We build test equipment to order, and a research customer wants to study charging electric cars without a person at the plug.
We need an automatic charging robot that plugs a parked car in and unplugs it.

1. Quantity: one a year. It is a premium one-off; easy alteration and repair count for more than price.
2. Connect to a Type 2 car inlet to IEC 62196-2, which may need 100 N to plug or unplug. Charge at 400 V, three-phase, 20 A. Include the charging point.
3. The inlet's centre may lie anywhere in a window 400 mm wide, from 400 to 800 mm above the floor. Its rim lies 30 mm behind the car's skin, in a recess 120 mm across.
4. Open the flap over the inlet, which springs clear when pressed in 3 mm with up to 20 N.
5. When parked, the robot stays 100 mm clear of the car. Drivers stop between 100 and 130 mm from it.
6. Find the inlet unaided, and accept 8 mm of sideways error. Stay connected if the car sinks 20 mm under load.
7. Plug in within 30 s of the start signal.
8. Carry the connector and its hanging cable, 2 kg, and survive a 200 N push on the connector's face.
9. Nothing above 1.6 m; at most 150 kg in all. The floor may be drilled.
10. Supplies: 230 V, 16 A, of which controls and drives may use 750 W; 400 V, 20 A for charging; air at 6 bar.
11. Stop buttons on two sides must halt all motion, let nothing fall and end the charge.
12. Indoors, dry, inside our customer's fence. Expect 5,000 connections; a worn connector must be replaceable with hand tools.

The designer's answer:

**What the car asks of the robot**

1. *Travel.* The flap and the inlet need separate moves. If the flap is pressed by a finger below the connector, the connector must rise above the inlet first, so the lift needs more than the window's 400 mm. Towards the car, the stroke is the gap, plus 30 mm of recess, plus 34 mm of engagement: 164 to 194 mm. I choose 500 mm across, 580 mm up and 200 mm forward.

2. *Loads.* The cases are 100 N to plug or unplug, 200 N against the connector, 2 kg at its nose, and the side force of a badly aimed plug.

**Three straight axes, only one aimed at the car**

3. *Gantry or jointed arm.* An arm covers this window, but its elbow sweeps outside it and every joint can drive the plug at the car. Three square axes leave one that points at the car, and its force can be limited on its own.

4. *Two traverse modules, not one.* With one module at 1,072 mm, a 200 N push at 400 mm height puts 200 × 0.67 = 134 N·m on a rail 15 mm wide, or about 9 kN at its edges. A second module 858 mm lower turns this into plain forces below 200 N. An upright shaft drives both belts in step.

5. *Frame.* Two posts of 50 × 60 × 4 mm S235 tube stand 540 mm apart. At the end of the traverse the near post takes 222 N, 876 mm above its foot: 195 N·m on 12,200 mm³ gives 16 MPa. Behind the post, the base beam carries 485 N × 0.335 m = 163 N·m on 7,160 mm³, or 23 MPa. The 600 mm control cabinet hangs behind the posts. Four foot plates take M10 anchors, since the floor may be drilled.

**Moving across and up**

6. *Modules.* All three share a 56 mm square aluminium section with an AT5 belt inside. Travel plus a 156 mm carriage and two 4 mm buffers gives profiles of 664 and 744 mm. A spring-steel strip covers the slot.

7. *Traverse drive.* One belt turn is 90 mm, a radius of 14.3 mm. The 400 W servo gives 1.3 N·m × 10 / 0.0143 = 909 N before losses, against an estimated need of 150 N. The drive's peak is limited to 400 N a belt, since the motor's coupling is rated at 12.5 N·m: 800 N asks for 11.5, where 1,000 N would ask for 14.3. The lower belt then takes 5.7 N·m through the shaft, and its clamp hubs hold 11 N·m.

8. *Lift drive.* The 200 W servo gives about 447 N before losses, again against about 150 N. Its 1.3 N·m spring brake holds 909 N at the belt; the head with its payload weighs about 120 N.

9. *Lift guides.* The head hangs 116 mm beside the lift's centre, which would twist a single inner rail. Two rails on the profile's flanks carry four blocks and a U-shaped saddle.

**Pushing the connector home**

10. *Air, not a screw.* A screw drive holds its place when the car moves. A 25 mm piston at 4 bar pushes 491 mm² × 0.4 = 196 N and pulls 151 N, and both sides are vented during the charge. Friction is estimated at 30 N, which leaves 166 and 121 N for the 100 N needed.

11. *Guide rods.* Two 16 mm rods run in four ball bushings, with 64 mm between the centres on each rod. They are 300 mm long, so at full stroke their ends still stand 2 mm behind the rear bushings.

12. *Float.* Three rubber mounts at the wrist and three at the knuckle let the stem tilt and the connector stay straight. The joints' centres are 110 mm apart, so 5° gives 9.6 mm. A 16 mm pin in the stem's 30 mm bore stops the bend at about 5.5°. With stiffnesses estimated at 1.4 and 0.5 N·m per degree, full float takes 9.5 / 0.110 = 86 N. At full stroke it acts 409 mm ahead of the rear bushings and puts 86 × 409 / 64 / 2 = 275 N on each front one. Weight adds up to 200 N; the rating is 890 N.

13. *Flap finger.* A 10 mm air cylinder, 64 mm below the connector, gives 31 N. Extended, it reaches 22 mm beyond the nose; drawn back, it stays 14 mm off the skin with the connector home.

14. *Finding the inlet.* A camera on the head sees the inlet and the holder's front edge, so sag in the rubber can be aimed out. The nose itself is hidden behind that edge. The camera has to aim closely, since the nose's lead-in is only 1.4 mm wide. So the controller takes a second picture with the flap open and the ram drawn back; further out, the holder hides the inlet. A light sensor on the holder reports that the connector is home.

**Getting 20 A to a moving plug**

15. *Cable.* The 13 mm charging cable runs through an energy chain with a bend radius of 80 mm, then a hanging loop that gives the ram its slack, then five turns round the stem.

16. *Charging point.* A wallbox stands beside the robot on 40 mm slotted profile. Loose on the floor, this stand would tip at about 30 N on its socket, so each skid has two M8 anchor holes.

17. *Stops.* Buttons on the cabinet's door and side open a safety relay. It removes drive torque, closes the lift brake, dumps the air and drops the wallbox's enable signal.

**Making one**

- Profiles: sawn from sections sold by the metre, then drilled or tapped. No die is needed.
- Housings, plates and carriages: milled from 6061-T6, with inside corners rounded for the cutter.
- Cylinder body: milled from 6061 bar, bore honed, hard anodised.
- Shafts, piston, covers, wrist and holder parts: turned, then drilled or milled.
- Frame: sawn steel tube, welded and powder coated; rivet nuts give threads in the thin walls.
- Cabinet: 1.5 mm steel sheet, laser cut, bent and welded.
- Bought: servos, gearboxes, couplings, guides, belts, pulleys, bearings, valves, sensors, chains, camera, switchgear, wallbox and Type 2 insert.

**Assembly and service**

1. Weld, coat and anchor the frame.
2. Build each belt module on the bench and tension its belt.
3. Mount the traverse modules, their shaft and the drive.
4. Clamp on the lift, set it plumb, then tighten the shaft's keyless hubs.
5. Build the cylinder, wrist and connector, and screw the head to its saddle.
6. Fit the energy chains, hang and fill the cabinet, anchor the wallbox stand, then lay cables and tubes.

For a worn connector, four M3 screws free the bezel. With the cable gland loosened, and slack left in the coding resistor's earth lead, the insert comes out forwards on its wires.

**Check against the brief**

- 1, one premium robot: no special tooling; axes, head and connector unscrew from each other for alteration and repair; not costed.
- 2, connection: 166 N in and 121 N out after estimated friction; to be tested. Charging: wallbox, plug and contacts are rated for 400 V, 20 A; heating of the coiled cable is to be tested.
- 3, window: 500 mm wide, 344 to 924 mm high; met. At an 800 mm inlet the finger needs the connector at 864 mm. The holder, with its sensor and that sensor's screw, reaches 47 mm from the axis, 55 mm with 8 mm of error, in a recess of 60 mm radius.
- 4, flap: 31 N available. Of the 6 mm of push planned, the ram's stopping place takes up to 2 mm and the wrist's rubber about 1 mm at 20 N, which leaves no more than the 3 mm needed. The ram must stop further out, for which the nose has 16 mm of room before the skin; to be tested.
- 5, clearance: with ram and finger back nothing stands ahead of the nose, so the car's 100 to 130 mm stay free. Plugging in takes 164 to 194 mm of the 200 mm stroke; met.
- 6, finding the inlet: to be tested. Sideways error: missed for a blind push. The rubber gives 9.6 mm, but the nose's lead-in catches only 1.4 mm, so the camera corrects the rest first, from the second picture. Whether this brings an error of 8 mm under 1.4 mm is to be tested. Sinking 20 mm: the lift follows the camera, which is to be tested, but after an emergency stop only the rubber's float remains, 9.6 of the 20 mm: missed. Question to the buyer: can the car stay unloaded then, until someone has unlocked the inlet and pushed the vented ram back? If not, the joints must stand (20 + 1.4) / sin 5° = 246 mm apart, which adds sag and moves the frame back and the camera forward.
- 7, time: about 12 s of motion at the planned speeds; camera time to be tested.
- 8, 200 N push: 16 MPa in the post, 23 MPa in the base beam, 0.38 MPa in the knuckle's rubber; proof load to be tested. Payload: missed. There is lift force to spare, but 2 kg at the nose bends the knuckle's rubber by about 6°, and the wrist adds 20 N × 0.255 m / 1.4 = 3.6°. The shims under the lower mounts, 0.8 mm at the wrist and 0.5 mm at the knuckle, take back only 1.4° and 1.0°, and the 7.2° left are too much for the nose to enter. By these estimates about 2.0 and 3.0 mm would level it. The right shims, and whether the rubber bears them, have to be found with the real connector and cable fitted, which are the 2 kg.
- 9, height: 1,438 mm; met. Mass: estimated at 125 kg; to be weighed.
- 10, power: at peak force and full speed the axes take 800 × 0.25 + 500 × 0.2 = 300 W; with 120 W for the 24 V supply that is 420 W, which leaves 330 W for losses; met. Air is regulated from 6 to 4 bar.
- 11, stops: brake and relay as above; to be tested. The traverse has no brake and coasts from up to 250 mm/s, so its run-out must be worked out, and a motor with a brake fitted if that is too long.
- 12, 5,000 connections: to be tested. Replacement takes hex keys, a spanner and a hand crimping tool; met.

Weak spots still open: the charging cable is coiled at only 43 mm radius, 3.3 times its diameter, where moving cables usually need about 5. Either its maker permits this, or the coil must be wider. The rubber mounts creep, so the sag must be measured again after a time under load, and the shims matched to it. At the lift's lowest place the hanging lines pass the main chain by an estimated 5 mm; if they touch at any stroke, their ties must move. The bezel and its seat must be checked against the insert bought.

To do next. The model that follows has neither the levelling shims nor a longer stem, and both points hold up its release:

1. On the stem that 2 settles, fit the connector and its cable, with no further weight, and measure which shims level the nose.
2. Get the buyer's answer before the stem is turned.

design.py (build123d, millimetres) builds the pieces and their assembly, and ends with product, the parts list, where each made piece names the folder of its shop programs. Its other words: bodies: what moves as one, the first standing still; joins: how the copies of a body hold; joints: a tree, each at 0 in the pose drawn; stops: copies that meet at the end of a range; loops: pins that close a linkage; couples: gears, screws, belts and cables; cables: drawn only; order: each copy with the way it comes from, and how far; show: about six seconds of the product at work; stands: false if it is held, hung or bolted down; mounted: what a wall, door or bench holds; bends: pressed aside as the other moves; yearly: how many are made in a year; spec: the ratings, loads, sizes and flows of such a product; drives: what moves each axis; tools: tool points with their payload. Part 1 of 4:

FILE: design.py
"""Cartesian charging robot for electric cars: traverse (y), lift (z), and an air cylinder (x) that pushes a Type 2 connector home."""
import math

from build123d import *


CUT = Mode.SUBTRACT
X, Y, Z = Vector(1, 0, 0), Vector(0, 1, 0), Vector(0, 0, 1)
BOTH = (-1, 1)
CLEAR = {3: 3.4, 4: 4.5, 5: 5.5, 6: 6.6, 8: 9}
COUNTERBORE = {3: 6.2, 4: 7.8, 5: 9.5, 6: 11, 8: 14}
HEAD_D = {3: 5.5, 4: 7, 5: 8.5, 6: 10, 8: 13}
HEX_KEY = {3: 2.5, 4: 3, 5: 4, 6: 5, 8: 6}
PITCH = {3: 0.5, 4: 0.7, 5: 0.8, 6: 1, 8: 1.25, 10: 1.5, 20: 1.5, 9.728: 0.907}
G18 = 9.728  # ISO 228 G1/8 air port
TIGHT = 0.01  # interference of the bearings' seats
LEAD = 0.5  # lead-in chamfer of seats, spigots and shaft ends
DOWEL_D, DOWEL_L, DOWEL_HOLE, DOWEL_SLOT = 5, 12, 8, (7, 5.02)

# Welded frame
FOOT_T, ANCHOR_HOLE, ANCHOR_AT = 8, 12, 50
BEAM_W, BEAM_H, BEAM_WALL, BEAM_L, BEAM_REAR = 60, 40, 3, 480, -370
POST_D, POST_W, POST_WALL, POST_TOP = 50, 60, 4, 1110
POST_Y = (30, 570)
BASE_TOP = FOOT_T + BEAM_H
POST_L = POST_TOP - BASE_TOP
TIE_L = POST_Y[1] - POST_Y[0] - POST_W
TIE_X, FOOT_X = (-340, -25), (-335, 75)
SERVICE_Z, SERVICE_BACK, REGULATOR_AT, REGULATOR_DROP, VALVES_AT = 440, (POST_D - BEAM_H) / 2, 228, 72, 340
REGULATOR_HOLES, VALVE_HOLES = 28, 48
SADDLE_H, SADDLE_T, SADDLE_REACH, SADDLE_SHELF, SADDLE_BOLT, SADDLE_SCREWS = 102, 12, 44, 9, 57, 14
SADDLE_SUNK, SHELF_SUNK = 6, 5  # the heads lie flush, for the main chain passes them at full lift
RIVET_NUT = {5: (7, 9), 8: (11, 12)}  # hole, and length as set

# Belt module. Its own axes: X along the pulley shafts, Y out towards the carriage, Z along it from the drive end
SECTION = 56
HALF = SECTION / 2
TRAVERSE_L, LIFT_L = 664, 744
HOUSING_L, SPACER_T, CAP_T, CAP_NOTCH = 64, 6, 8, 5
PULLEY_OUT, END_OUT = SPACER_T + HOUSING_L / 2, SPACER_T + HOUSING_L
TIE_SCREWS = [(a * 22, b * 22) for a in BOTH for b in BOTH]
GROOVE_AT, GROOVE_W, GROOVE_DEEP, SLOT_MOUTH, SLOT_LIP, FRONT_SLOT = 19.25, 3.5, 2.5, 5.4, 2, 17
WEB_TOP, WEB_T = -6.5, 5  # the rail's seat
RAIL_W, RAIL_H, RAIL_PITCH, RAIL_SEAT, GUIDE_H, BLOCK_AT = 15, 10, 60, 5.5, 16, 57  # size 15 miniature guide, its rails drilled to order
BLOCK_HOLES = [(a * 12.5, b * 10) for a in BOTH for b in BOTH]
BLOCK_SCREWS = [(v, u + s * BLOCK_AT) for s in BOTH for v, u in BLOCK_HOLES]
TEETH, BELT_PITCH, PULLEY_D, PULLEY_W, BELT_W, BELT_T = 18, 5, 27.4, 18, 16, 1.5
TOOTH_TIP, TOOTH_ROOT, TOOTH_H, PULLEY_BORE, IDLER_FLANGE, IDLER_W = 2.5, 3.6, 1.2, 16, 32, 20  # AT5 belt, ISO 17396
SHAFT_D, SHOULDER, SEAT_D, BEARING_W, LONG_END, SHORT_END = 12, 11.5, 32, 10, 28, 18
IDLER_BORE, AXLE_L, AXLE_FLAT, TENSION_AT, AXLE_GUIDE = 21, 40, 5, 15.5, (47, 12.2)
CARRIAGE_L, CARRIAGE_W, CARRIAGE_TOP, BUFFER_OUT, BUFFER_AT = 156, 54, 40, 4, 20
CARRIAGE_UNDER, BELT_BACK, FLANGE_UNDER = WEB_TOP + GUIDE_H, PULLEY_D / 2 + BELT_T, HALF + 0.5
CARRIAGE_SCREWS = [(a * 20, b * 62) for a in BOTH for b in BOTH]
CARRIAGE_DOWELS = [(20, 30), (-20, -30)]
BELT_CLAMP_AT, BELT_CLAMP_T, BELT_CLAMP_SCREWS = 16.5, 6, 12.5
NECK_W, NECK_FOOT, NECK_TOP, BRIDGE_L, BRIDGE_TOP, WINDOW_R = FRONT_SLOT - 0.8, 24.5, 26.5, 72, 32, 3.2
KEEPER_W, KEEPER_L, KEEPER_FOOT, KEEPER_SEAT, KEEPER_SUNK = 11, 96, 65, 20.5, 2.7
KEEPER_SCREWS, BELT_LOFT, BELT_NIP = [(0, -42), (0, 42)], 2, 0.15
SLIDER_TOP, SLIDER_PEGS, PEG_TIGHT, PEG_L = 32.4, [(0, -26), (0, 26)], 0.06, 6
WIPER_L, LIFT_WIPER_L, WIPER_SUNK, WIPER_SCREWS = 20, 4, 6, [(-20, 34), (20, 34)]
STRIP_W, STRIP_T, STRIP_R, STRIP_TOP, STRIP_TAB, STRIP_SCREWS = 21, 0.3, 1.2, 27.5, 10, [(-4.5, 22), (4.5, 22)]
REBATE_W, TAPE_T, RAMP_L, RAMP_R = STRIP_W + 1, 0.7, 38, 40
END_STOP = CARRIAGE_L / 2 + BUFFER_OUT

# Drive. Its own axes: Z along the shaft, away from the module
BELL_L, FLANGE_T, FLANGE_D, PILOT_D = 52, 22, 136, 40
BELL_SCREWS = [(a * 24, b * 12) for a in BOTH for b in BOTH]
COUPLING_D, COUPLING_L, HUB_L, OUTPUT_D = 30, 35, 12, 14
GEARBOX_W, GEARBOX_L, RATIO = 80, 105, 10
GEARBOX_SCREWS = [(a * 33, b * 33) for a in BOTH for b in BOTH]
MOTOR_W, MOTOR_L, MOTOR_PILOT, MOTOR_PCD = 60, 159, 50, 70  # 60 mm servo flange
POWER_PLUG, ENCODER_PLUG, SOCKETS_AT = (14, -47, 30), (-15, -45, 62), 112
MOTOR_SOCKETS = ((23, POWER_PLUG), (17, ENCODER_PLUG))  # M23 and M17
TUBE_D, TUBE_WALL, STUB_OUT, STUB_PIN = 32, 3, 22, 15

# Where the axes stand
TRAVERSE_X, TRAVERSE_END, UPPER_Z, LOWER_Z = POST_D + HALF, 668, 1072, 214
ADAPTER_T, LEG_T, LEG_W, LEG_L, CLAMP_AT, CLAMP_L, CLAMP_SCREW = 38, 14, 84, 208, (125, 185), 44, (35, 12)
LIFT_X, LIFT_Y, LIFT_FOOT, SADDLE_Z = TRAVERSE_X + CARRIAGE_TOP + ADAPTER_T + HALF, 404, 282, 482
CHEEK_T, CHEEK_IN, LIFT_PLATE_T, CHEEK_SCREWS = 12, HALF + GUIDE_H, 12, (-55, 0, 55)
TUBE_FOOT = LOWER_Z + HALF + LONG_END + COUPLING_L - 2 * HUB_L + STUB_OUT
TUBE_L = UPPER_Z - HALF - SHORT_END - COUPLING_L + 2 * HUB_L - STUB_OUT - TUBE_FOOT

# Head. Its own axes: Z towards the car from the cylinder's rear face, Y up
HEAD_AT = Vector(125, 288, 462)
BODY_W, BODY_H, BODY_L, STROKE = 48, 112, 256, 200
BODY_HOLES, BODY_BLIND, BODY_ROW, BODY_DOWELS = (61, 187, 231), 28, 21, (45, 100)
BORE_D, ROD_D, GUIDE_D, GUIDE_AT, RUN = 25, 12, 16, 39, 0.06
BUSH_D, BUSH_L, BUSH_SEAT, GUIDE_ROD_L, GALLERY_D, GALLERY_W = 24, 30, 94, 300, 33, 4  # KH 1630 ball bushings
COVER_D, COVER_IN, COVER_SEAT, COVER_NOSE, BUMPER_T, PISTON_L = 30, 2.8, 10, 16, 2, 20
PISTON_AT = COVER_NOSE + BUMPER_T
MOUTH_D, MOUTH_DEEP, COVER_RIM, CLIP_GROOVE = 32, 4, 1, 33.7  # DIN 472 32: the covers' O-rings pass clear of its groove
SEAL_LEAD, SEAL_ANGLE = 1.2, 20  # ISO 3601-2 lead-in for those O-rings
SENSOR_AT, SENSOR_SPAN = (17.5, 7), (10, 236)  # floor of the stroke sensor's groove, 7 from the piston's magnet
PORT_SPOT, PORT_SUNK = 16, 1.5  # ISO 1179-1 spot face for the elbow's seal
PORT_AT, PORT_D = (-17, BODY_H / 2 - PORT_SUNK, BODY_L - 15.5), 7
PLATE_T, PLATE_END, BLOCK_L, BLOCK_H = 16, 169, 80, 80
BLOCK_REAR = LIFT_X + CARRIAGE_TOP + LIFT_PLATE_T - HEAD_AT.X
BLOCK_SIDE, BLOCK_MID = BODY_W / 2 + PLATE_T, (BODY_H - BLOCK_H) / 2
BLOCK_FRONT_SCREWS = [(x, BLOCK_MID + s * 29) for x in (78, 108) for s in BOTH]
BLOCK_DOWELS = [(78, BLOCK_MID), (108, BLOCK_MID)]
BLOCK_SIDE_SCREWS = [(BLOCK_MID + s * 13, z) for s in BOTH for z in (124, 156)]
ARM_SCREWS, ARM_TOP, CAMERA_AT = (76, 100), 8, (88, 264)
BRACKET_T, BRACKET_SCREWS = 15, (28, 56)
YOKE_AT, YOKE_T, YOKE_RECESS, HOLDER_SCREW = 258, 16, 2, 50.5
WRIST_PLATE_T, WRIST_GAP, DISC_T, STEM_L, CAGE_L, SHELL_L, BEZEL_T = 23, 15, 20, 75, 57, 38, 5
STEM_D, STEM_BORE, STEM_PCD, WRIST_PCD, BEZEL_PCD, CAGE_BORE, CAGE_FLOOR, GLAND_AT = 56, 30, 43, 36, 66, 56, 7, (33, 0, 33)
STEM_SUNK, CAGE_TURN, CHARGING_D = 43, -60, 13  # the gland looks down, which keeps the cable out of the camera's view
BULB_D, CUP_D, CUP_DEEP, STEM_BORE_L, EARTH_BOSS, SPIGOT_L, SHELL_GROOVE, SHELL_SEAMS = 64, 57, 11, 55, 7, 7, 53.6, 75
# Shims under the lower two of each set make up for part of the weight
WRIST_MOUNT, KNUCKLE_MOUNT = (20, 6, 18), (15, 4, 10)  # diameter, thread, length of stud
WRIST_SHIM, KNUCKLE_SHIM, WRIST_BEND, KNUCKLE_BEND, KNUCKLE_PCD = 0.8, 0.5, 5, 6, 38
MOUNT_SUNK, STOP_PIN_D, STOP_PIN_L, STOP_PIN_IN, DISC_BORE = 10, 16, 100, 17, 25
WRIST_AT = YOKE_AT + YOKE_T + WRIST_PLATE_T
DISC_AT = WRIST_AT + WRIST_GAP
KNUCKLE_AT = DISC_AT + DISC_T + STEM_L
CAGE_AT = KNUCKLE_AT + WRIST_GAP
BEZEL_AT = CAGE_AT + CAGE_L + SHELL_L
NOSE_D, NOSE_FLAT, NOSE_WALL, NOSE_L, NOSE_FREE, LOCK_WINDOW = 51, 18.5, 2, 51, 34, (6, 10)  # IEC 62196-2 Type 2 vehicle connector
POWER_PINS, SIGNAL_PINS = [(0, 0), (16, 0), (-16, 0), (8, -13.9), (-8, -13.9)], [(-8, 11.2), (8, 11.2)]  # IEC 62196-2: PE, L1, N, L2, L3; CP, PP
POWER_D, SIGNAL_D, NOSE_RIM, NOSE_SEAT, NOSE_COLLAR, RETAINER_T = 6, 3, 8, 60, 3, 4
PINS = ((POWER_D, POWER_PINS), (SIGNAL_D, SIGNAL_PINS))
CONTACT_L, COLLAR_AT, BARREL_OUT, SLIT_W, SLIT_L, BAND_L = 46.5, 6, 3, 0.8, 17, 3
PINCH, SOCKET_DEEP = 0.3, {POWER_D: 30, SIGNAL_D: 22}  # the pins touch only the band at the tips of the tines: 50 N to plug in, at any depth
BARRELS = {POWER_D: (4, 2.3, 3), SIGNAL_D: (2.4, 1.1, 1.8)}  # outside, bore, and the core over its insulation: 2.5 and 0.5 mm2
NOSE_AT, RETAINER_PCD = BEZEL_AT - NOSE_RIM, 43
SEAT_SENSOR, SEAT_SENSOR_AT = (7, 10, 24), (36.5, 0, 23)
FINGER_DROP, FINGER_STROKE, FINGER_OUT, FINGER_AT, TAB_T, TAB_FOOT = 64, 100, 40, CAGE_AT + 20, 6, 6
TAB_W, TAB_BRIDGE, STEADY_SCREWS, TAB_SCREWS = 22, 46, [(-6, -33), (6, -33)], [(-7.5, -23), (7.5, -23)]
# The lines of the hanging loop: sideways, outwards, diameter
CHARGING_LINE, SENSOR_LINE, CAMERA_LINE, FINGER_LINES = (6, 8, CHARGING_D), (-2.5, 7, 4), (4, 17, 5), ((-3, -4, 6), (3, -1, 6))

# Energy chains: pitch, height, width, wall; and the heading of each link from the fixed end on
MAIN_CHAIN, SMALL_CHAIN = (48, 35, 74, 3), (30, 22, 40, 2.5)
LINK_BEND = 35  # a link bends one way only, from straight to this angle
MAIN_HEADINGS = [0] * 6 + [28, 60, 92, 124, 149, 158, 161, 162, 163, 164, 166, 168, 171, 175]
SMALL_HEADINGS = [0] * 2 + [(k + 0.5) * 180 / 13 for k in range(13)] + [180] * 5
MAIN_X, MAIN_END_Y, SMALL_END_Y, SMALL_Z = 103, 275, 530, 90
MAIN_FIXED_HOLES, MAIN_MOVING_HOLES = [(-28, MAIN_X - TRAVERSE_X), (-46, MAIN_X - TRAVERSE_X)], [(40, -18), (40, 18)]
SMALL_FIXED_HOLES, SMALL_MOVING_HOLES = [(-25, -8), (-25, 8)], [(25, -8), (25, 8)]
TRAY_T, HANGER_T, ANGLE = 3, 4, (30, 60, 4, 24)

# Cabinet. Its own axes: Z from its back to the door, Y up
CABINET, CABINET_DEEP, CABINET_Z, SHELL_DEEP, SHEET_T, SHEET_R = 600, 350, 800, 332, 1.5, 1.5
RETURN_W, SILL_H, DOOR_DEEP, DOOR_GAP = 14, 32, 16, CABINET_DEEP - SHEET_T - SHELL_DEEP
DOOR_BAR, DOOR_BAR_WALL, DOOR_BAR_L, GASKET_W, GASKET_H = 12, 1, 580, 8, 6
FAN_AT, OUTLET_AT, FAN_HOLE, GRILLE = (-156, 152), (170, 152), 124, 150
CABINET_BOLTS, PANEL_BOLTS, POST_SPAN = 258, 228, (POST_Y[1] - POST_Y[0]) / 2
PANEL_T, PANEL_GAP, LOCK_AT, STOP_AT, ANTENNA_AT = 2, 15, (-200, 276), (150, 200), (-278, 22)
PANEL_FACE, EARTH_AT, FLOOR_EARTH, DOOR_EARTH = SHEET_T + PANEL_GAP + PANEL_T, (205, -75), (200, 200), (230, -220)
START_AT, SIDE_STOP_AT, MAIN_SWITCH_AT, BUTTON_HOLE = (150, 130), (30, 70), (-60, 250), 22.5  # IEC 60947-5-1 panel holes
HINGE_OUT, HINGE_AT, DOOR_SWING = 4.5, 262, 164  # the open door rests against the wallbox's stand
LOOP_TOP, LOOP_HANG, WALL_CLIP, DOOR_CLIP, CLIP_H = 40, 130, 315, 215, 25  # the door's leads hang in a loop beside the hinge
DIN_ROWS, DUCT_ROWS, ROW_SCREWS, DRIVE_AT, DRIVE_SCREWS = (175, -195), (85, -130), (-215, 215), [(-190, -22), (-115, -22)], 81
BOARD_AT, BOARD_SIZE, BOARD_T, STANDOFF_L, HEADER_H = (90, -22), (110, 80), 1.6, 10, 10
BOARD_HOLES = [(a * 50, b * 35) for a in BOTH for b in BOTH]
BOARD_TERMINALS = {"J1": (-34, 32), "J8": (-16, 32), "J2": (8, 32), **{f"J{number}": (15 * k - 37.5, -32) for k, number in enumerate((3, 4, 5, 6, 7, 9))}}
ENTRY_AT, ENTRY_SIZE, ENTRY_WAYS, ENTRY_PITCH = 235, (250, 36), 13, 18
ENTRY_CABLES = {0: 10, 1: 7, 2: 10, 3: 7, 4: 3, 5: 2, 6: 8, 7: 4, 8: 5, 9: 5, 10: 5, 11: 5}  # way: diameter; the last one stays shut

# Wallbox stand of 40 mm slotted profiles. Its own axes: the wallbox faces -Y
STAND_AT, STAND_TURN, GRID, UPRIGHT_X, UPRIGHT_L, SKID_L, SKID_REAR = (-265, -196), 35, 40, 100, 1285, 420, 80
RUNG_L = 2 * UPRIGHT_X - GRID
SKID_ANCHOR = 30  # from each end
RUNG_Z, ARM_Z, SLOT_FLOOR, GRID_LIP = (75, 1305), 688, 8, 4
WALLBOX_SIZE, WALLBOX_Z, WALLBOX_SCREWS, SOCKET_DROP = (240, 145, 495), 1056, 170, 42
SUPPLY_Z, SUPPLY_SCREWS, GUSSET_PEGS = 412, 140, [(-13, 23, 23), (13, 23, 23)]


def ring(count, pcd, first=0):
    """Points on a pitch circle."""
    turns = [math.radians(first + 360 * k / count) for k in range(count)]
    return [(pcd / 2 * math.cos(a), pcd / 2 * math.sin(a)) for a in turns]


def on_z(points, z):
    return [(x, y, z) for x, y in points]


def on_y(points, y):
    return [(x, y, z) for x, z in points]


def on_x(points, x):
    return [(x, y, z) for y, z in points]


def facing(point, way):
    """The place at a point whose Z axis looks along way."""
    return Plane(origin=point, z_dir=way).location


def block(x0, x1, y0, y1, z0, z1, mode=Mode.ADD):
    with Locations(((x0 + x1) / 2, (y0 + y1) / 2, (z0 + z1) / 2)):
        Box(abs(x1 - x0), abs(y1 - y0), abs(z1 - z0), mode=mode)


def bosses(d, points, way, length, mode=Mode.ADD):
    with Locations(*[facing(p, way) for p in points]):
        Cylinder(d / 2, length, align=(Align.CENTER, Align.CENTER, Align.MIN), mode=mode)


def holes(d, points, way, depth, lead=0):
    """Holes from the points along way; tapped ones have their major diameter."""
    bosses(d, points, way, depth, CUT)
    if lead:
        with Locations(*[facing(p, way) for p in points]):
            Cone(d / 2 + lead, d / 2, lead, align=(Align.CENTER, Align.CENTER, Align.MIN), mode=CUT)


def counterbores(size, points, way, depth, sunk):
    holes(CLEAR[size], points, way, depth)
    holes(COUNTERBORE[size], points, way, sunk)


def turned(*steps, mode=Mode.ADD):
    """A body of revolution about Z through (diameter, z) corners."""
    with BuildSketch(Plane.XZ, mode=Mode.PRIVATE) as half:
        Polygon((0, steps[0][1]), *[(d / 2, z) for d, z in steps], (0, steps[-1][1]), align=None)
    revolve(half.sketch, Axis.Z, mode=mode)


def slab(width, height, z0, z1, corner=0, radius=0, at=(0, 0), plane=Plane.XY, mode=Mode.ADD):
    """A rectangle with chamfered or rounded corners, extruded from z0 to z1 off its plane."""
    with BuildSketch(plane.offset(z0), mode=Mode.PRIVATE) as outline:
        with Locations(at):
            Rectangle(width, height)
        if corner:
            chamfer(outline.vertices(), corner)
        if radius:
            fillet(outline.vertices(), radius)
    extrude(outline.sketch, z1 - z0, dir=plane.z_dir, mode=mode)


def slot(length, width, centre, along, way, depth, mode=CUT, taper=0):
    with BuildSketch(Plane(centre, along, way), mode=Mode.PRIVATE) as outline:
        SlotOverall(length, width)
    extrude(outline.sketch, depth, dir=way, taper=taper, mode=mode)


def dowel_seats(points, way):
    """A reamed hole for the first dowel, and for the second a slot that points at it and takes up the scatter of their distance."""
    first, second = map(Vector, points)
    holes(DOWEL_D, [first], way, DOWEL_HOLE, LEAD)
    slot(*DOWEL_SLOT, second, second - first, way, DOWEL_HOLE)
    slot(*[size + 2 * LEAD for size in DOWEL_SLOT], second, second - first, way, LEAD, taper=45)


def folded(corners, thickness, radius, plane, width):
    """Sheet along its outer corners, which run counter-clockwise at right angles; it is centred on the plane."""
    outer = [Vector(*c) for c in corners]
    left = [Z.cross((b - a).normalized()) * thickness for a, b in zip(outer, outer[1:])]
    inner = [p + a + b for p, a, b in zip(outer, [Vector()] + left, left + [Vector()])]
    with BuildSketch(plane, mode=Mode.PRIVATE) as section:
        with BuildLine():
            FilletPolyline(*outer, radius=radius + thickness)
            FilletPolyline(*inner, radius=radius)
            Line(outer[0], inner[0])
            Line(outer[-1], inner[-1])
        make_face()
    extrude(section.sketch, width / 2, both=True)


def rail_holes(length):
    count = int((length - 20) // RAIL_PITCH) + 1
    return [length / 2 + (k - (count - 1) / 2) * RAIL_PITCH for k in range(count)]


# ---- Frame

def box_tube(width, height, wall, length):
    slab(width, height, 0, length, radius=1.5 * wall)
    slab(width - 2 * wall, height - 2 * wall, 0, length, radius=0.5 * wall, mode=CUT)


def make_post():
    with BuildPart() as post:
        box_tube(POST_D, POST_W, POST_WALL, POST_L)
        holes(RIVET_NUT[8][0], [(POST_D / 2, 0, z - HALF - SADDLE_BOLT - BASE_TOP) for z in (LOWER_Z, UPPER_Z)], -X, POST_WALL)
        holes(RIVET_NUT[8][0], [(-POST_D / 2, 0, CABINET_Z + s * z - BASE_TOP) for s in BOTH for z in (CABINET_BOLTS, PANEL_BOLTS)], X, POST_WALL)
    return post.part


def make_base_beam():
    """Serves as the beam under each post and as the tie between the beams."""
    with BuildPart() as beam:
        box_tube(BEAM_W, BEAM_H, BEAM_WALL, BEAM_L)
        holes(4.5, [(0, -BEAM_H / 2, BEAM_L / 2)], Y, BEAM_WALL)  # vent for welding
    return beam.part


def make_service_rail():
    with BuildPart() as rail:
        box_tube(BEAM_W, BEAM_H, BEAM_WALL, TIE_L)
        holes(RIVET_NUT[5][0], [(0, BEAM_H / 2, at + s * span) for at, span in ((REGULATOR_AT, REGULATOR_HOLES), (VALVES_AT, VALVE_HOLES)) for s in BOTH], -Y, BEAM_WALL)
    return rail.part


def make_foot_plate():
    with BuildPart() as plate:
        slab(80, 130, 0, FOOT_T, radius=8)
        holes(ANCHOR_HOLE, [(0, s * ANCHOR_AT, 0) for s in BOTH], Z, FOOT_T)  # M10 floor anchors
    return plate.part


def make_saddle():
    """Carries a horizontal module and leaves the groove of its limit switches open; the slot sets its height by 6."""
    with BuildPart() as saddle:
        block(0, SADDLE_T, -POST_W / 2, POST_W / 2, -SADDLE_H, 0)
        block(0, SADDLE_REACH, -POST_W / 2, POST_W / 2, -SADDLE_SHELF, 0)
        slot(39, CLEAR[8], (0, 0, -SADDLE_BOLT - 15), Z, X, SADDLE_T)
        slot(23, 17, (SADDLE_T, 0, -SADDLE_BOLT - 3), Z, -X, SADDLE_SUNK)
        counterbores(5, [(HALF, s * SADDLE_SCREWS, -SADDLE_SHELF) for s in BOTH], Z, SADDLE_SHELF, SHELF_SUNK)
    return saddle.part


# ---- Belt modules

def module_body(length):
    """The outside that profile and housings share: two clamp grooves and a middle slot in each flank."""
    slab(SECTION, SECTION, 0, length, corner=3)
    for s in BOTH:
        for at, width in ((-GROOVE_AT, GROOVE_W), (0, SLOT_MOUTH), (GROOVE_AT, GROOVE_W)):
            block(s * HALF, s * (HALF - GROOVE_DEEP), at - width / 2, at + width / 2, 0, length, CUT)


def module_profile(length):
    """Sawn from a belt-axis section that is sold by the metre."""
    module_body(length)
    block(-FRONT_SLOT / 2, FRONT_SLOT / 2, 20, HALF, 0, length, CUT)
    block(-REBATE_W / 2, REBATE_W / 2, STRIP_TOP - STRIP_T - TAPE_T, HALF, 0, length, CUT)  # ledges for the cover strip
    slab(36, 25 - WEB_TOP, 0, length, radius=1, at=(0, (25 + WEB_TOP) / 2), mode=CUT)  # room for the guide
    slab(20, 6.5, 0, length, radius=1, at=(0, WEB_TOP - WEB_T - 3.25), mode=CUT)  # the belt's way back
    slab(32, 5, 0, length, radius=1, at=(0, -23), mode=CUT)
    for s in BOTH:
        block(s * (HALF - SLOT_LIP), s * 20.8, -5.2, 5.2, 0, length, CUT)  # T-slot for 10 x 4 nuts
        slab(8, 9, 0, length, radius=1, at=(s * 19, 12.5), mode=CUT)
        slab(10, 8, 0, length, radius=1, at=(s * 18, -13), mode=CUT)
    holes(4, on_z(TIE_SCREWS, 0), Z, 12)
    holes(4, on_z(TIE_SCREWS, length), -Z, 12)


def make_traverse_profile():
    with BuildPart() as profile:
        module_profile(TRAVERSE_L)
        holes(3, [(0, WEB_TOP, z) for z in rail_holes(TRAVERSE_L)], -Y, WEB_T)
    return profile.part


def make_lift_profile():
    with BuildPart() as profile:
        module_profile(LIFT_L)
    return profile.part


def end_housing(pocket_w):
    """Z runs from the spacer out to the cap."""
    module_body(HOUSING_L)
    block(-REBATE_W / 2, REBATE_W / 2, STRIP_TOP - STRIP_T - STRIP_R, HALF, 0, HOUSING_L, CUT)
    slab(pocket_w, 35, 0, HOUSING_L, radius=6.5, mode=CUT)
    holes(CLEAR[4], on_z(TIE_SCREWS, 0), Z, HOUSING_L)
    holes(3, on_z(STRIP_SCREWS, HOUSING_L), -Z, 10)


def make_drive_housing():
    middle = HOUSING_L / 2
    with BuildPart() as housing:
        end_housing(2 * SHOULDER - 2)
        for s in BOTH:
            holes(SEAT_D - TIGHT, [(s * HALF, 0, middle)], X * -s, HALF, LEAD)
            holes(CLIP_GROOVE, [(s * (SHOULDER + BEARING_W), 0, middle)], X * s, 1.3)  # DIN 472 groove
        holes(4, [(HALF, y, middle + z) for z, y in BELL_SCREWS], -X, 13)
    return housing.part


def make_idler_housing():
    """The axle's ends slide in its slot. Two screws in the cap draw them back, 8 each way from the place drawn, and set the belt to 260 N and to its track."""
    with BuildPart() as housing:
        end_housing(PULLEY_W + 8)
        slab(*AXLE_GUIDE, 0, HOUSING_L, radius=5.5, mode=CUT)
    return housing.part


def make_spacer():
    """The buffers meet it, and its window guides the belt."""
    with BuildPart() as spacer:
        slab(SECTION, SECTION, 0, SPACER_T, corner=3)
        slab(BELT_W + 4, 33, 0, SPACER_T, radius=3.5, mode=CUT)
        block(-REBATE_W / 2, REBATE_W / 2, STRIP_TOP - STRIP_T - STRIP_R, HALF, 0, SPACER_T, CUT)
        holes(CLEAR[4], on_z(TIE_SCREWS, 0), Z, SPACER_T)
    return spacer.part


def end_cap():
    slab(SECTION, SECTION, 0, CAP_T, radius=5)
    slab(STRIP_W + 8, 24, 0, STRIP_T, radius=3.5, at=(0, HALF), mode=CUT)  # pinches the cover strip
    for a in BOTH:
        for b in BOTH:
            slab(21, 21, CAP_T - CAP_NOTCH, CAP_T, radius=4.5, at=(a * HALF, b * HALF), mode=CUT)
    holes(CLEAR[4], on_z(TIE_SCREWS, 0), Z, CAP_T)
    counterbores(3, on_z(STRIP_SCREWS, CAP_T), -Z, CAP_T, 3)


def make_drive_cap():
    with BuildPart() as cap:
        end_cap()
    return cap.part


def make_idler_cap():
    with BuildPart() as cap:
        end_cap()
        counterbores(4, [(s * TENSION_AT, 0, CAP_T) for s in BOTH], -Z, CAP_T, 4)
    return cap.part


def pulley_teeth():
    """AT5 grooves, 0.2 wider than the belt's teeth."""
    floor, mouth = TOOTH_TIP / 2 + 0.1, TOOTH_ROOT / 2 + 0.1
    with BuildSketch(mode=Mode.PRIVATE) as groove:
        Polygon((-TOOTH_H, -floor), (0, -mouth), (0, mouth), (-TOOTH_H, floor), align=None)
    with BuildSketch(mode=Mode.PRIVATE) as grooves:
        with PolarLocations(PULLEY_D / 2, TEETH):
            add(groove.sketch)
    extrude(grooves.sketch, PULLEY_W / 2, both=True, mode=CUT)


def pulley_shaft(ends):
    """The pulley is keyed and pressed on up to the collar; ends: how far the shaft stands out of the housing below and above."""
    low, high = (HALF + out if out else SHOULDER + BEARING_W + 3 for out in ends)
    seat, hub = SHAFT_D + TIGHT, PULLEY_BORE + 2 * TIGHT
    with BuildPart() as shaft:
        turned((SHAFT_D - 1, -low), (seat, LEAD - low), (seat, -SHOULDER), (18, -SHOULDER), (18, -PULLEY_W / 2), (hub, -PULLEY_W / 2),
               (hub, SHOULDER - 0.3), (hub - 0.6, SHOULDER), (seat, SHOULDER), (seat, high - LEAD), (SHAFT_D - 1, high))
        slot(10, 5, (0, PULLEY_BORE / 2 - 3, 0), Z, Y, 4)  # DIN 6885 key 5 x 5
        for s, out in zip(BOTH, ends):
            if out:
                slot(10, 4, (0, SHAFT_D / 2 - 2.5, s * (HALF + out - 7)), Z, Y, 3)  # DIN 6885 key 4 x 4
    return shaft.part


def make_drive_shaft():
    return pulley_shaft((0, LONG_END))


def make_through_shaft():
    return pulley_shaft((SHORT_END, LONG_END))


def make_drive_pulley():
    with BuildPart() as pulley:
        Cylinder(PULLEY_D / 2, PULLEY_W)
        holes(PULLEY_BORE, [(0, 0, -PULLEY_W / 2)], Z, PULLEY_W, LEAD)
        block(-2.5, 2.5, 0, PULLEY_BORE / 2 + 2.3, -PULLEY_W / 2, PULLEY_W / 2, CUT)  # DIN 6885 key 5 x 5
        pulley_teeth()
    return pulley.part


def make_idler_pulley():
    """Its flanges keep the belt on its track."""
    with BuildPart() as pulley:
        Cylinder(PULLEY_D / 2, PULLEY_W)
        pulley_teeth()
        for s in BOTH:
            bosses(IDLER_FLANGE, [(0, 0, s * PULLEY_W / 2)], Z * s, (IDLER_W - PULLEY_W) / 2)
            holes(IDLER_BORE - TIGHT, [(0, 0, s * IDLER_W / 2)], Z * -s, 7, LEAD)
        holes(IDLER_BORE - 2, [(0, 0, -PULLEY_W / 2)], Z, PULLEY_W)
    return pulley.part


def make_idler_axle():
    end, d = AXLE_L / 2, SHAFT_D + TIGHT
    with BuildPart() as axle:
        turned((10, -end), (d, 1.5 - end), (d, -3), (14.5, -3), (14.5, 3), (d, 3), (d, end - 1.5), (10, end))
        for s in BOTH:
            block(AXLE_FLAT, SHAFT_D, -SHAFT_D, SHAFT_D, s * 11, s * end, CUT)
        holes(4, [(AXLE_FLAT, 0, s * TENSION_AT) for s in BOTH], -X, SHAFT_D)
    return axle.part


def upright(width, length, y0, y1, radius=0, at=0, mode=Mode.ADD):
    """A rounded rectangle on the carriage's middle line, from one height to another."""
    slab(width, length, -y1, -y0, radius=radius, at=(0, at), plane=Plane.XZ, mode=mode)


def make_carriage():
    """Its neck reaches through the profile's slot, and the cover strip passes over it. The belt's ends are laid into their clamps through the window in the neck."""
    end = CARRIAGE_L / 2
    with BuildPart() as carriage:
        block(-17, 17, CARRIAGE_UNDER, NECK_FOOT, -end, end)
        block(-NECK_W / 2, NECK_W / 2, NECK_FOOT, FLANGE_UNDER, -end, end)
        block(-CARRIAGE_W / 2, CARRIAGE_W / 2, FLANGE_UNDER, CARRIAGE_TOP, -end, end)
        block(-REBATE_W / 2, REBATE_W / 2, BRIDGE_TOP, CARRIAGE_TOP, -end, end, CUT)
        for s in BOTH:
            upright(REBATE_W, CARRIAGE_L - BRIDGE_L, NECK_TOP, CARRIAGE_TOP, WINDOW_R, s * end, CUT)
        upright(BELT_W + 1, CARRIAGE_L, CARRIAGE_UNDER, BELT_BACK, mode=CUT)
        block(-17, 17, CARRIAGE_UNDER, BELT_BACK, -2 * BELT_CLAMP_AT, 2 * BELT_CLAMP_AT, CUT)
        upright(BELT_W + 1, BRIDGE_L + 2, BELT_BACK, BELT_BACK + BELT_LOFT, WINDOW_R, mode=CUT)  # the belt's teeth pass over the clamps here
        upright(KEEPER_W + 0.2, BRIDGE_L, BELT_BACK, KEEPER_SEAT, WINDOW_R, mode=CUT)
        upright(KEEPER_W + 0.2, KEEPER_L + 0.4, KEEPER_SEAT, CARRIAGE_TOP, WINDOW_R, mode=CUT)
        holes(3, on_y(KEEPER_SCREWS, KEEPER_SEAT), -Y, KEEPER_SEAT - BELT_BACK)
        counterbores(3, on_y(BLOCK_SCREWS, CARRIAGE_TOP), -Y, CARRIAGE_TOP - CARRIAGE_UNDER, 24)
        holes(5, on_y(CARRIAGE_SCREWS, CARRIAGE_TOP), -Y, CARRIAGE_TOP - FLANGE_UNDER)
        holes(DOWEL_D, on_y(CARRIAGE_DOWELS, CARRIAGE_TOP), -Y, DOWEL_HOLE, LEAD)
        holes(3, [(a * BELT_CLAMP_SCREWS, BELT_BACK, b * BELT_CLAMP_AT) for a in BOTH for b in BOTH], Y, 7)
        holes(6.1, [(17, BUFFER_AT, 0)], -X, 3)  # magnet for the limit switches
        for s in BOTH:
            holes(6.1, [(0, BUFFER_AT, s * end)], Z * -s, BUFFER_OUT)
            holes(3, on_z(WIPER_SCREWS, s * end), Z * -s, 9)
    return carriage.part


def make_belt_keeper():
    """Screwed into the carriage from the front: its foot squeezes the belt's ends into their clamps"""
    with BuildPart() as keeper:
        upright(KEEPER_W, KEEPER_L, KEEPER_SEAT, NECK_TOP, 3.5)
        upright(KEEPER_W, KEEPER_FOOT, BELT_BACK - BELT_NIP, KEEPER_SEAT)
        counterbores(3, on_y(KEEPER_SCREWS, NECK_TOP), -Y, NECK_TOP - KEEPER_SEAT, KEEPER_SUNK)
        holes(DOWEL_D, on_y(SLIDER_PEGS, NECK_TOP), -Y, DOWEL_HOLE, LEAD)
    return keeper.part


def make_strip_slider():
    """Its two pegs are pressed into the keeper; the cover strip slides on it and bears it down"""
    with BuildPart() as slider:
        upright(KEEPER_W, KEEPER_FOOT, NECK_TOP, SLIDER_TOP)
        bosses(DOWEL_D + PEG_TIGHT, on_y(SLIDER_PEGS, NECK_TOP), -Y, PEG_L)
    return slider.part


def make_belt_clamp():
    """Its grooves take six teeth of the belt's end"""
    side, bed = 32, BELT_W + 0.4
    with BuildPart() as clamp:
        slab(side, side, -BELT_CLAMP_T, 0, radius=2)
        slab(bed, side, -BELT_T, 0, mode=CUT)
        for k in range(6):
            slot(bed + TOOTH_ROOT, TOOTH_ROOT, (0, (k - 2.5) * BELT_PITCH, 0), X, -Z, BELT_T + TOOTH_H)
        holes(CLEAR[3], [(s * BELT_CLAMP_SCREWS, 0, 0) for s in BOTH], -Z, BELT_CLAMP_T)
    return clamp.part


def wiper(length, top):
    """Its lip lays the cover strip back on its ledges and wipes it."""
    block(-CARRIAGE_W / 2, CARRIAGE_W / 2, FLANGE_UNDER, top, 0, length)
    block(-STRIP_W / 2, STRIP_W / 2, STRIP_TOP, FLANGE_UNDER, 0, length)
    holes(CLEAR[3], on_z(WIPER_SCREWS, 0), Z, length)


def make_wiper_cap():
    with BuildPart() as cap:
        wiper(WIPER_L, CARRIAGE_TOP + 4)
        fillet([e for e in cap.edges().filter_by(Axis.Y).group_by(Axis.Z)[-1] if abs(e.center().X) > STRIP_W], 3)
        holes(COUNTERBORE[3], on_z(WIPER_SCREWS, WIPER_L), -Z, WIPER_SUNK)
    return cap.part


def make_lift_wiper():
    with BuildPart() as plate:
        wiper(LIFT_WIPER_L, CARRIAGE_TOP)
    return plate.part


def cover_strip(length, at):
    """Spring steel that lies on the profile's magnet tapes. It is flat when free: the carriage lifts the wave and takes it along."""
    near, far, low, crest = -END_OUT - STRIP_T, length + END_OUT + STRIP_T, STRIP_TOP - STRIP_TAB, SLIDER_TOP + STRIP_T
    wave = [(STRIP_TOP, at - BRIDGE_L / 2 - RAMP_L), (crest, at - BRIDGE_L / 2), (crest, at + BRIDGE_L / 2), (STRIP_TOP, at + BRIDGE_L / 2 + RAMP_L)]
    with BuildPart() as strip:
        with BuildSketch(Plane.YZ):
            with BuildLine():
                FilletPolyline((low, near), (STRIP_TOP, near), *wave, (STRIP_TOP, far), (low, far), radius=[STRIP_R + STRIP_T, *[RAMP_R] * 4, STRIP_R + STRIP_T])
                offset(amount=STRIP_T, side=Side.LEFT)
            make_face()
        extrude(amount=STRIP_W / 2, both=True)
        holes(CLEAR[3], on_z(STRIP_SCREWS, near), Z, far - near)
    return strip.part


def make_traverse_strip():
    return cover_strip(TRAVERSE_L, TRAVERSE_END - LIFT_Y)


def make_lift_strip():
    return cover_strip(LIFT_L, SADDLE_Z - LIFT_FOOT)


def make_nut_strip():
    """Lies in the lift's T-slot and takes the rail's screws"""
    with BuildPart() as strip:
        slab(10, 4, 2, LIFT_L - 2)
        holes(3, [(0, 2, z) for z in rail_holes(LIFT_L)], -Y, 4)
    return strip.part


# ---- Drives

def make_coupling_housing():
    with BuildPart() as bell:
        slab(HOUSING_L, SECTION, 0, 10, corner=3)
        slab(HOUSING_L - 2, SECTION - 6, 10, BELL_L, radius=14)
        turned((SEAT_D - 1.05, -2), (SEAT_D - 0.05, LEAD - 2), (SEAT_D - 0.05, 0))
        turned((PILOT_D - 0.05, BELL_L), (PILOT_D - 0.05, BELL_L + 3 - LEAD), (PILOT_D - 1.05, BELL_L + 3))
        holes(24, [(0, 0, -2)], Z, 16)
        holes(33, [(0, 0, 14)], Z, BELL_L)
        holes(CLEAR[4], on_z(BELL_SCREWS, 0), Z, BELL_L)
        holes(7, [(9, -HALF, LONG_END + z) for z in (-6, 17)], Y, 20)  # reach the hubs' clamp screws
    return bell.part


def gearbox_face():
    for z, way in ((0, Z), (FLANGE_T, -Z)):
        holes(PILOT_D, [(0, 0, z)], way, FLANGE_T, LEAD)
    counterbores(4, on_z(BELL_SCREWS, FLANGE_T), -Z, FLANGE_T, 13)
    holes(6, on_z(GEARBOX_SCREWS, FLANGE_T), -Z, 17)


def make_motor_flange():
    with BuildPart() as flange:
        turned((FLANGE_D - 8, 0), (FLANGE_D - 6, 1), (FLANGE_D - 6, 9), (FLANGE_D, 9), (FLANGE_D, FLANGE_T - 1), (FLANGE_D - 2, FLANGE_T))
        gearbox_face()
    return flange.part


def make_lift_flange():
    with BuildPart() as flange:
        slab(GEARBOX_W, GEARBOX_W, 0, FLANGE_T, corner=2)
        gearbox_face()
        holes(4, [(s * 15, GEARBOX_W / 2, FLANGE_T / 2) for s in BOTH], -Y, 12)
    return flange.part


def make_shaft_tube():
    with BuildPart() as tube:
        bosses(TUBE_D, [(0, 0, 0)], Z, TUBE_L)
        holes(TUBE_D - 2 * TUBE_WALL, [(0, 0, 0)], Z, TUBE_L)
        holes(DOWEL_D, [(TUBE_D / 2, 0, z) for z in (STUB_PIN, TUBE_L - STUB_PIN)], -X, TUBE_D)
    return tube.part


def make_shaft_stub():
    plug, d = TUBE_D - 2 * TUBE_WALL - 0.2, OUTPUT_D
    with BuildPart() as stub:
        turned((plug - 1, -30), (plug, LEAD - 30), (plug, 0), (TUBE_D + 2, 0), (TUBE_D + 2, 6), (d, 6), (d, STUB_OUT - LEAD), (d - 1, STUB_OUT))
        holes(DOWEL_D, [(TUBE_D / 2, 0, -STUB_PIN)], -X, TUBE_D)
    return stub.part


# ---- Gantry and saddle

def make_adapter():
    """Sits on a traverse carriage; the lift's profile is clamped to its leg."""
    with BuildPart() as adapter:
        with BuildSketch(Plane.XZ.offset(-ADAPTER_T)) as tee:
            Rectangle(CARRIAGE_W, CARRIAGE_L)
            Rectangle(LEG_L, LEG_W, align=(Align.MIN, Align.CENTER))
            fillet([v for v in tee.vertices() if abs(v.X - CARRIAGE_W / 2) < 0.1 and abs(v.Y) < LEG_W / 2 + 0.1], 9)
        extrude(amount=ADAPTER_T)
        block(CARRIAGE_W / 2, LEG_L, 0, ADAPTER_T - LEG_T, -CARRIAGE_L / 2, CARRIAGE_L / 2, CUT)
        counterbores(5, on_y(CARRIAGE_SCREWS, ADAPTER_T), -Y, ADAPTER_T, 8)
        dowel_seats(on_y(CARRIAGE_DOWELS, 0), Y)
        holes(4, [(at + a * CLAMP_SCREW[1], ADAPTER_T, b * CLAMP_SCREW[0]) for at in CLAMP_AT for a in BOTH for b in BOTH], -Y, LEG_T)
    return adapter.part


def make_profile_clamp():
    """Stepped clamp; it stands on its heel, so the screws press its nose into the profile's rear groove."""
    nose = HALF - GROOVE_AT - GROOVE_W / 2
    with BuildPart() as clamp:
        block(-6.8, 6.5, 0, 10, -CLAMP_L / 2, CLAMP_L / 2)
        block(-9.2, 0, nose, 10, -CLAMP_L / 2, CLAMP_L / 2)
        block(-6.8, 4, 0, 0.5, -CLAMP_L / 2, CLAMP_L / 2, CUT)
        counterbores(4, [(0, 10, s * CLAMP_SCREW[1]) for s in BOTH], -Y, 10, 4)
    return clamp.part


def make_cheek():
    with BuildPart() as cheek:
        block(0, CHEEK_T, -20, CARRIAGE_TOP, -CARRIAGE_L / 2, CARRIAGE_L / 2)
        counterbores(3, on_x(BLOCK_SCREWS, CHEEK_T), -X, CHEEK_T, 5.5)
        holes(5, [(CHEEK_T / 2, CARRIAGE_TOP, z) for z in CHEEK_SCREWS], -Y, 14)
    return cheek.part


def on_saddle(points):
    """Points of the head, seen from the middle of the lift's saddle."""
    return [(LIFT_Y - HEAD_AT.Y - x, HEAD_AT.Z - SADDLE_Z + y) for x, y in points]


LIFT_PLATE_SCREWS = CARRIAGE_SCREWS + [(s * (CHEEK_IN + CHEEK_T / 2), z) for s in BOTH for z in CHEEK_SCREWS]


def make_lift_plate():
    half = CHEEK_IN + CHEEK_T
    with BuildPart() as plate:
        block(-half, half, 0, LIFT_PLATE_T, -CARRIAGE_L / 2, CARRIAGE_L / 2)
        counterbores(5, on_y(LIFT_PLATE_SCREWS, LIFT_PLATE_T), -Y, LIFT_PLATE_T, 5.5)
        holes(6, on_y(on_saddle(BLOCK_FRONT_SCREWS), 0), Y, LIFT_PLATE_T)
        dowel_seats(on_y(CARRIAGE_DOWELS, 0), Y)
        holes(DOWEL_D, on_y(on_saddle(BLOCK_DOWELS), LIFT_PLATE_T), -Y, DOWEL_HOLE, LEAD)
    return plate.part


# ---- Head

def make_head_block():
    far = BLOCK_SIDE + BLOCK_L
    with BuildPart() as head:
        block(BLOCK_SIDE, far, BODY_H / 2 - BLOCK_H, BODY_H / 2, BLOCK_REAR, PLATE_END)
        counterbores(6, on_z(BLOCK_FRONT_SCREWS, PLATE_END), -Z, PLATE_END - BLOCK_REAR, 8.5)
        counterbores(6, on_x(BLOCK_SIDE_SCREWS, far), -X, BLOCK_L, 42)
        dowel_seats(on_z(BLOCK_DOWELS, BLOCK_REAR), Z)
        holes(5, [(x, BLOCK_MID, PLATE_END) for x in ARM_SCREWS], -Z, 12)
    return head.part


def make_head_plate():
    inner = BODY_W / 2
    with BuildPart() as plate:
        block(inner, BLOCK_SIDE, -BODY_H / 2, BODY_H / 2, 16, PLATE_END)
        counterbores(8, [(BLOCK_SIDE, s * BODY_ROW, z) for s in BOTH for z in (BODY_BLIND, BODY_HOLES[0])], -X, PLATE_T, 9)
        holes(6, on_x(BLOCK_SIDE_SCREWS, inner), X, PLATE_T)
        dowel_seats([(inner, 0, z) for z in BODY_DOWELS], X)
        holes(5, [(inner + PLATE_T / 2, BODY_H / 2, z) for z in BRACKET_SCREWS], -Y, 15)
    return plate.part


def make_chain_bracket():
    with BuildPart() as bracket:
        with BuildSketch(Plane.XZ) as plan:
            Polygon((14, -58), (BLOCK_SIDE, -58), (BLOCK_SIDE, 68), (BODY_W / 2, 68), (BODY_W / 2, 24), (14, 14), align=None)
            fillet(plan.vertices(), 6)
        extrude(amount=-BRACKET_T)
        counterbores(5, [(BLOCK_SIDE - PLATE_T / 2, BRACKET_T, z) for z in BRACKET_SCREWS], -Y, BRACKET_T, 5.5)
        holes(5, [(MAIN_END_Y + along - HEAD_AT.Y, 0, MAIN_X - across - HEAD_AT.X) for along, across in MAIN_MOVING_HOLES], Y, BRACKET_T)
    return bracket.part

def make_cylinder_body():
    with BuildPart() as body:
        slab(BODY_W, BODY_H, 0, BODY_L, corner=1.5)
        holes(BORE_D, [(0, 0, 0)], Z, BODY_L)
        holes(BUSH_D - 2, [(0, s * GUIDE_AT, 0) for s in BOTH], Z, BODY_L)
        for y in (-4, 6):
            block(-BODY_W / 2, 1 - BODY_W / 2, y - 0.9, y + 0.9, 0, BODY_L, CUT)
        block(SENSOR_AT[0], BODY_W / 2, SENSOR_AT[1] - GROOVE_W / 2, SENSOR_AT[1] + GROOVE_W / 2, 0, BODY_L, CUT)
        for z, way in ((0, Z), (BODY_L, -Z)):
            holes(MOUTH_D, [(0, 0, z)], way, MOUTH_DEEP, LEAD)
            with Locations(facing(Z * z + way * MOUTH_DEEP, way)):
                Cone(COVER_D / 2 + SEAL_LEAD * math.tan(math.radians(SEAL_ANGLE)), COVER_D / 2, SEAL_LEAD, align=(Align.CENTER, Align.CENTER, Align.MIN), mode=CUT)
            holes(COVER_D, [(0, 0, z)], way, COVER_SEAT)
            holes(COVER_D - 2, [(0, 0, z)], way, 20)
            holes(BORE_D, [Z * z + way * 20], way, 2, 2 * LEAD)
            holes(CLIP_GROOVE, [Z * z + way * (COVER_IN - 1.3)], way, 1.3)  # DIN 472 groove
        holes(BUSH_D, [(0, s * GUIDE_AT, BODY_L) for s in BOTH], -Z, BUSH_SEAT, LEAD)
        holes(8, [(BODY_W / 2, s * BODY_ROW, z) for s in BOTH for z in BODY_HOLES], -X, BODY_W)
        holes(CLEAR[8], [(BODY_W / 2, s * BODY_ROW, BODY_HOLES[0]) for s in BOTH], -X, BODY_W / 2)
        holes(8, [(BODY_W / 2, s * BODY_ROW, BODY_BLIND) for s in BOTH], -X, 19)
        holes(DOWEL_D, [(BODY_W / 2, 0, z) for z in BODY_DOWELS], -X, DOWEL_HOLE, LEAD)
        holes(PORT_SPOT, [PORT_AT], Y, PORT_SUNK)
        holes(G18, [PORT_AT], -Y, 9)
        holes(PORT_D, [PORT_AT], -Y, PORT_AT[1])
        holes(GALLERY_D, [(0, 0, PORT_AT[2] - GALLERY_W / 2)], Z, GALLERY_W)
        holes(6, [(-BODY_W / 2, BODY_ROW, 12)], X, 3)
    return body.part


def make_guide_bush():
    """Greased ball bushing with a seal at each end."""
    with BuildPart() as bush:
        turned((BUSH_D - 1, 0), (BUSH_D + 0.03, 1), (BUSH_D + 0.03, BUSH_L))
        holes(GUIDE_D + 0.04, [(0, 0, BUSH_L)], -Z, BUSH_L, LEAD)  # closes to size when it is pressed in
    return bush.part


PISTON_ROD_L = YOKE_AT + YOKE_RECESS - PISTON_AT - PISTON_L


def make_guide_rod():
    """Cut from case-hardened shafting, ground to h6."""
    d = GUIDE_D
    with BuildPart() as rod:
        turned((d - 1, 0), (d, LEAD), (d, GUIDE_ROD_L - LEAD), (d - 1, GUIDE_ROD_L))
        holes(8, [(0, 0, GUIDE_ROD_L)], -Z, 21)
    return rod.part


def make_piston_rod():
    d = ROD_D - RUN
    with BuildPart() as rod:
        turned((4.8, -12), (6, -11.4), (6, -2), (4.6, -2), (4.6, 0), (d - 1, 0), (d, LEAD), (d, PISTON_ROD_L - LEAD), (d - 1, PISTON_ROD_L))
        holes(6, [(0, 0, PISTON_ROD_L)], -Z, 18)
    return rod.part


def make_piston():
    """Grooves for the magnet ring, the seal and the wear band."""
    d = BORE_D - 0.2
    with BuildPart() as piston:
        turned((d - 1, 0), (d, LEAD), (d, 2), (19, 2), (19, 6), (d, 6), (d, 8.3), (20.6, 8.3), (20.6, 11.7), (d, 11.7),
               (d, 14), (22, 14), (22, 18), (d, 18), (d, PISTON_L - LEAD), (d - 1, PISTON_L))
        holes(6, [(0, 0, PISTON_L)], -Z, 16)
    return piston.part


def cylinder_cover():
    """Its rim bears on the circlip."""
    d, rim = COVER_D - 0.06, MOUTH_D - 0.4
    turned((rim, COVER_IN), (rim, COVER_IN + COVER_RIM), (d, COVER_IN + COVER_RIM),
           (d, 5.4), (27.6, 5.4), (27.6, 7.6), (d, 7.6), (d, COVER_SEAT - 0.3), (d - 0.6, COVER_SEAT), (20, COVER_SEAT), (20, COVER_NOSE))


def make_end_cover():
    with BuildPart() as cover:
        cylinder_cover()
        holes(G18, [(0, 0, 0)], Z, COVER_NOSE)
    return cover.part


def make_rod_cover():
    with BuildPart() as cover:
        cylinder_cover()
        holes(ROD_D, [(0, 0, COVER_NOSE)], -Z, COVER_NOSE, LEAD)
        holes(14.5, [(0, 0, 10)], Z, 2.15)  # rod seal
    return cover.part


def make_yoke():
    guides = [(0, s * GUIDE_AT) for s in BOTH]
    with BuildPart() as yoke:
        slab(BODY_W - 2, BODY_H - 2, 0, YOKE_T, corner=1.5)
        holes(GUIDE_D + RUN, on_z(guides, 0), Z, YOKE_RECESS, LEAD)
        holes(ROD_D, [(0, 0, 0)], Z, YOKE_RECESS, LEAD)
        counterbores(8, on_z(guides, YOKE_T), -Z, YOKE_T, 8.5)
        counterbores(6, [(0, 0, YOKE_T)], -Z, YOKE_T, 7)
        holes(4, on_z(ring(3, WRIST_PCD, 30) + [(0, HOLDER_SCREW)], YOKE_T), -Z, 13)
    return yoke.part


def make_cable_holder():
    """The charging cable is tied to its upright before it winds round the stem."""
    with BuildPart() as holder:
        block(-8, 8, -4, 8, 0, 38)
        block(-13, 13, -4, 26, 38, 42)
        counterbores(4, [(0, 2, 42)], -Z, 42, 10)
        holes(4.5, [(s * 8, 20, 42) for s in BOTH], -Z, 4)
    return holder.part


def make_camera_arm():
    x0, x1 = ARM_SCREWS[0] - 10, ARM_SCREWS[1] + 10
    with BuildPart() as arm:
        block(x0, x1, ARM_TOP - 10, BLOCK_MID + 10, PLATE_END, PLATE_END + 8)
        block(x0, x1, ARM_TOP - 10, ARM_TOP, PLATE_END, CAMERA_AT[1] + 20)
        holes(CLEAR[5], [(x, BLOCK_MID, PLATE_END) for x in ARM_SCREWS], Z, 8)
        holes(CLEAR[3], [(x, ARM_TOP, CAMERA_AT[1]) for x in ARM_SCREWS], -Y, 10)
    return arm.part


def make_wrist_plate():
    with BuildPart() as plate:
        turned((64, 0), (64, WRIST_PLATE_T - 1), (62, WRIST_PLATE_T))
        holes(STOP_PIN_D - 0.05, [(0, 0, WRIST_PLATE_T)], -Z, STOP_PIN_IN, LEAD)
        holes(6, on_z(ring(3, STEM_PCD, 90), 0), Z, WRIST_PLATE_T)
        counterbores(4, on_z(ring(3, WRIST_PCD, 30), WRIST_PLATE_T), -Z, WRIST_PLATE_T, 5)
    return plate.part


def make_wrist_disc():
    spigot = STEM_BORE - 0.06
    with BuildPart() as disc:
        turned((74, 0), (76, 1), (76, 12), (74, 12), (74, 14), (76, 14), (76, DISC_T - 1), (74, DISC_T), (spigot, DISC_T), (spigot, DISC_T + 3 - LEAD), (spigot - 1, DISC_T + 3))
        holes(DISC_BORE, [(0, 0, 0)], Z, DISC_T + 3)
        counterbores(6, on_z(ring(3, STEM_PCD, 90), DISC_T), -Z, DISC_T, MOUNT_SUNK)
        holes(4, on_z(ring(3, STEM_PCD, 30), DISC_T), -Z, 12)
        holes(3, on_z(STEADY_SCREWS, 0), Z, 9)
    return disc.part


def make_stem():
    """Its bulb is a cup round the knuckle's mounts."""
    rim = STEM_L + CUP_DEEP
    with BuildPart() as stem:
        turned((STEM_D, 0), (STEM_D, STEM_L - 21), (BULB_D, STEM_L - 9), (BULB_D, rim - 5), (BULB_D - 3, rim))
        holes(STEM_BORE, [(0, 0, 0)], Z, STEM_BORE_L, LEAD)
        holes(CUP_D, [(0, 0, STEM_L)], Z, CUP_DEEP)
        block(-TAB_W / 2 - 0.2, TAB_W / 2 + 0.2, 0, -BULB_D, STEM_L, rim, CUT)
        counterbores(4, on_z(ring(3, STEM_PCD, 30), STEM_L), -Z, STEM_L, STEM_SUNK)
        holes(4, on_z(ring(3, KNUCKLE_PCD, 90), STEM_L), -Z, 13)
        holes(3, on_z(TAB_SCREWS, STEM_L), -Z, 9)
    return stem.part


def make_holder_cage():
    """The wiring room behind the connector."""
    with BuildPart() as cage:
        turned((14, -EARTH_BOSS), (16, 1 - EARTH_BOSS), (16, 0), (76, 0), (78, 1), (78, 19), (76, 20), (72, 20), (72, CAGE_L))
        holes(CAGE_BORE, [(0, 0, CAGE_L)], -Z, CAGE_L - CAGE_FLOOR, LEAD)
        for way in (-X, -Y):
            slot(22, 10, Z * 33 + way * 30, Z, way, 10)  # blind, to keep the live parts shut in
        holes(5, [(0, 0, CAGE_FLOOR)], -Z, 11.5)  # earth screw
        holes(26, [GLAND_AT], X, 5)
        holes(20, [GLAND_AT], -X, 10)  # M20 x 1.5 gland
        holes(CLEAR[4], on_z(ring(3, KNUCKLE_PCD, 90 - CAGE_TURN), 0), Z, CAGE_FLOOR)
        holes(3, on_z(ring(4, BEZEL_PCD, 45 - CAGE_TURN), CAGE_L), -Z, 10)
    return cage.part


def make_holder_shell():
    """The faces where cage, shell and bezel are screwed together are left bare, so all three are earthed by the cage's lug."""
    spigot = CAGE_BORE - 0.06
    with BuildPart() as shell:
        turned((spigot - 1, -SPIGOT_L), (spigot, LEAD - SPIGOT_L), (spigot, -5), (SHELL_GROOVE, -5), (SHELL_GROOVE, -2.8), (spigot, -2.8), (spigot, 0), (74, 0), (76, 1),
               *[corner for z in (8, 29) for corner in ((76, z), (SHELL_SEAMS, z), (SHELL_SEAMS, z + 1.5), (76, z + 1.5))], (76, SHELL_L))
        holes(50, [(0, 0, -SPIGOT_L)], Z, SHELL_L)
        holes(NOSE_SEAT, [(0, 0, SHELL_L)], -Z, NOSE_RIM + RETAINER_T, LEAD)
        holes(CLEAR[3], on_z(ring(4, BEZEL_PCD, 45), 0), Z, SHELL_L)
        half = SEAT_SENSOR[1] / 2 + 0.1
        block(SEAT_SENSOR_AT[0], 40, -half, half, 0, SHELL_L, CUT)
        holes(3, [SEAT_SENSOR_AT], -X, 7.5)
    return shell.part


def nose_section(grow, z):
    with BuildSketch(Plane.XY.offset(z), mode=Mode.PRIVATE) as outline:
        Circle(NOSE_D / 2 + grow)
        with Locations((0, NOSE_FLAT + grow)):
            Rectangle(NOSE_D, NOSE_D, align=(Align.CENTER, Align.MIN), mode=CUT)
        fillet(outline.vertices().group_by(Axis.Y)[-1], 7 + grow)
    return outline.sketch
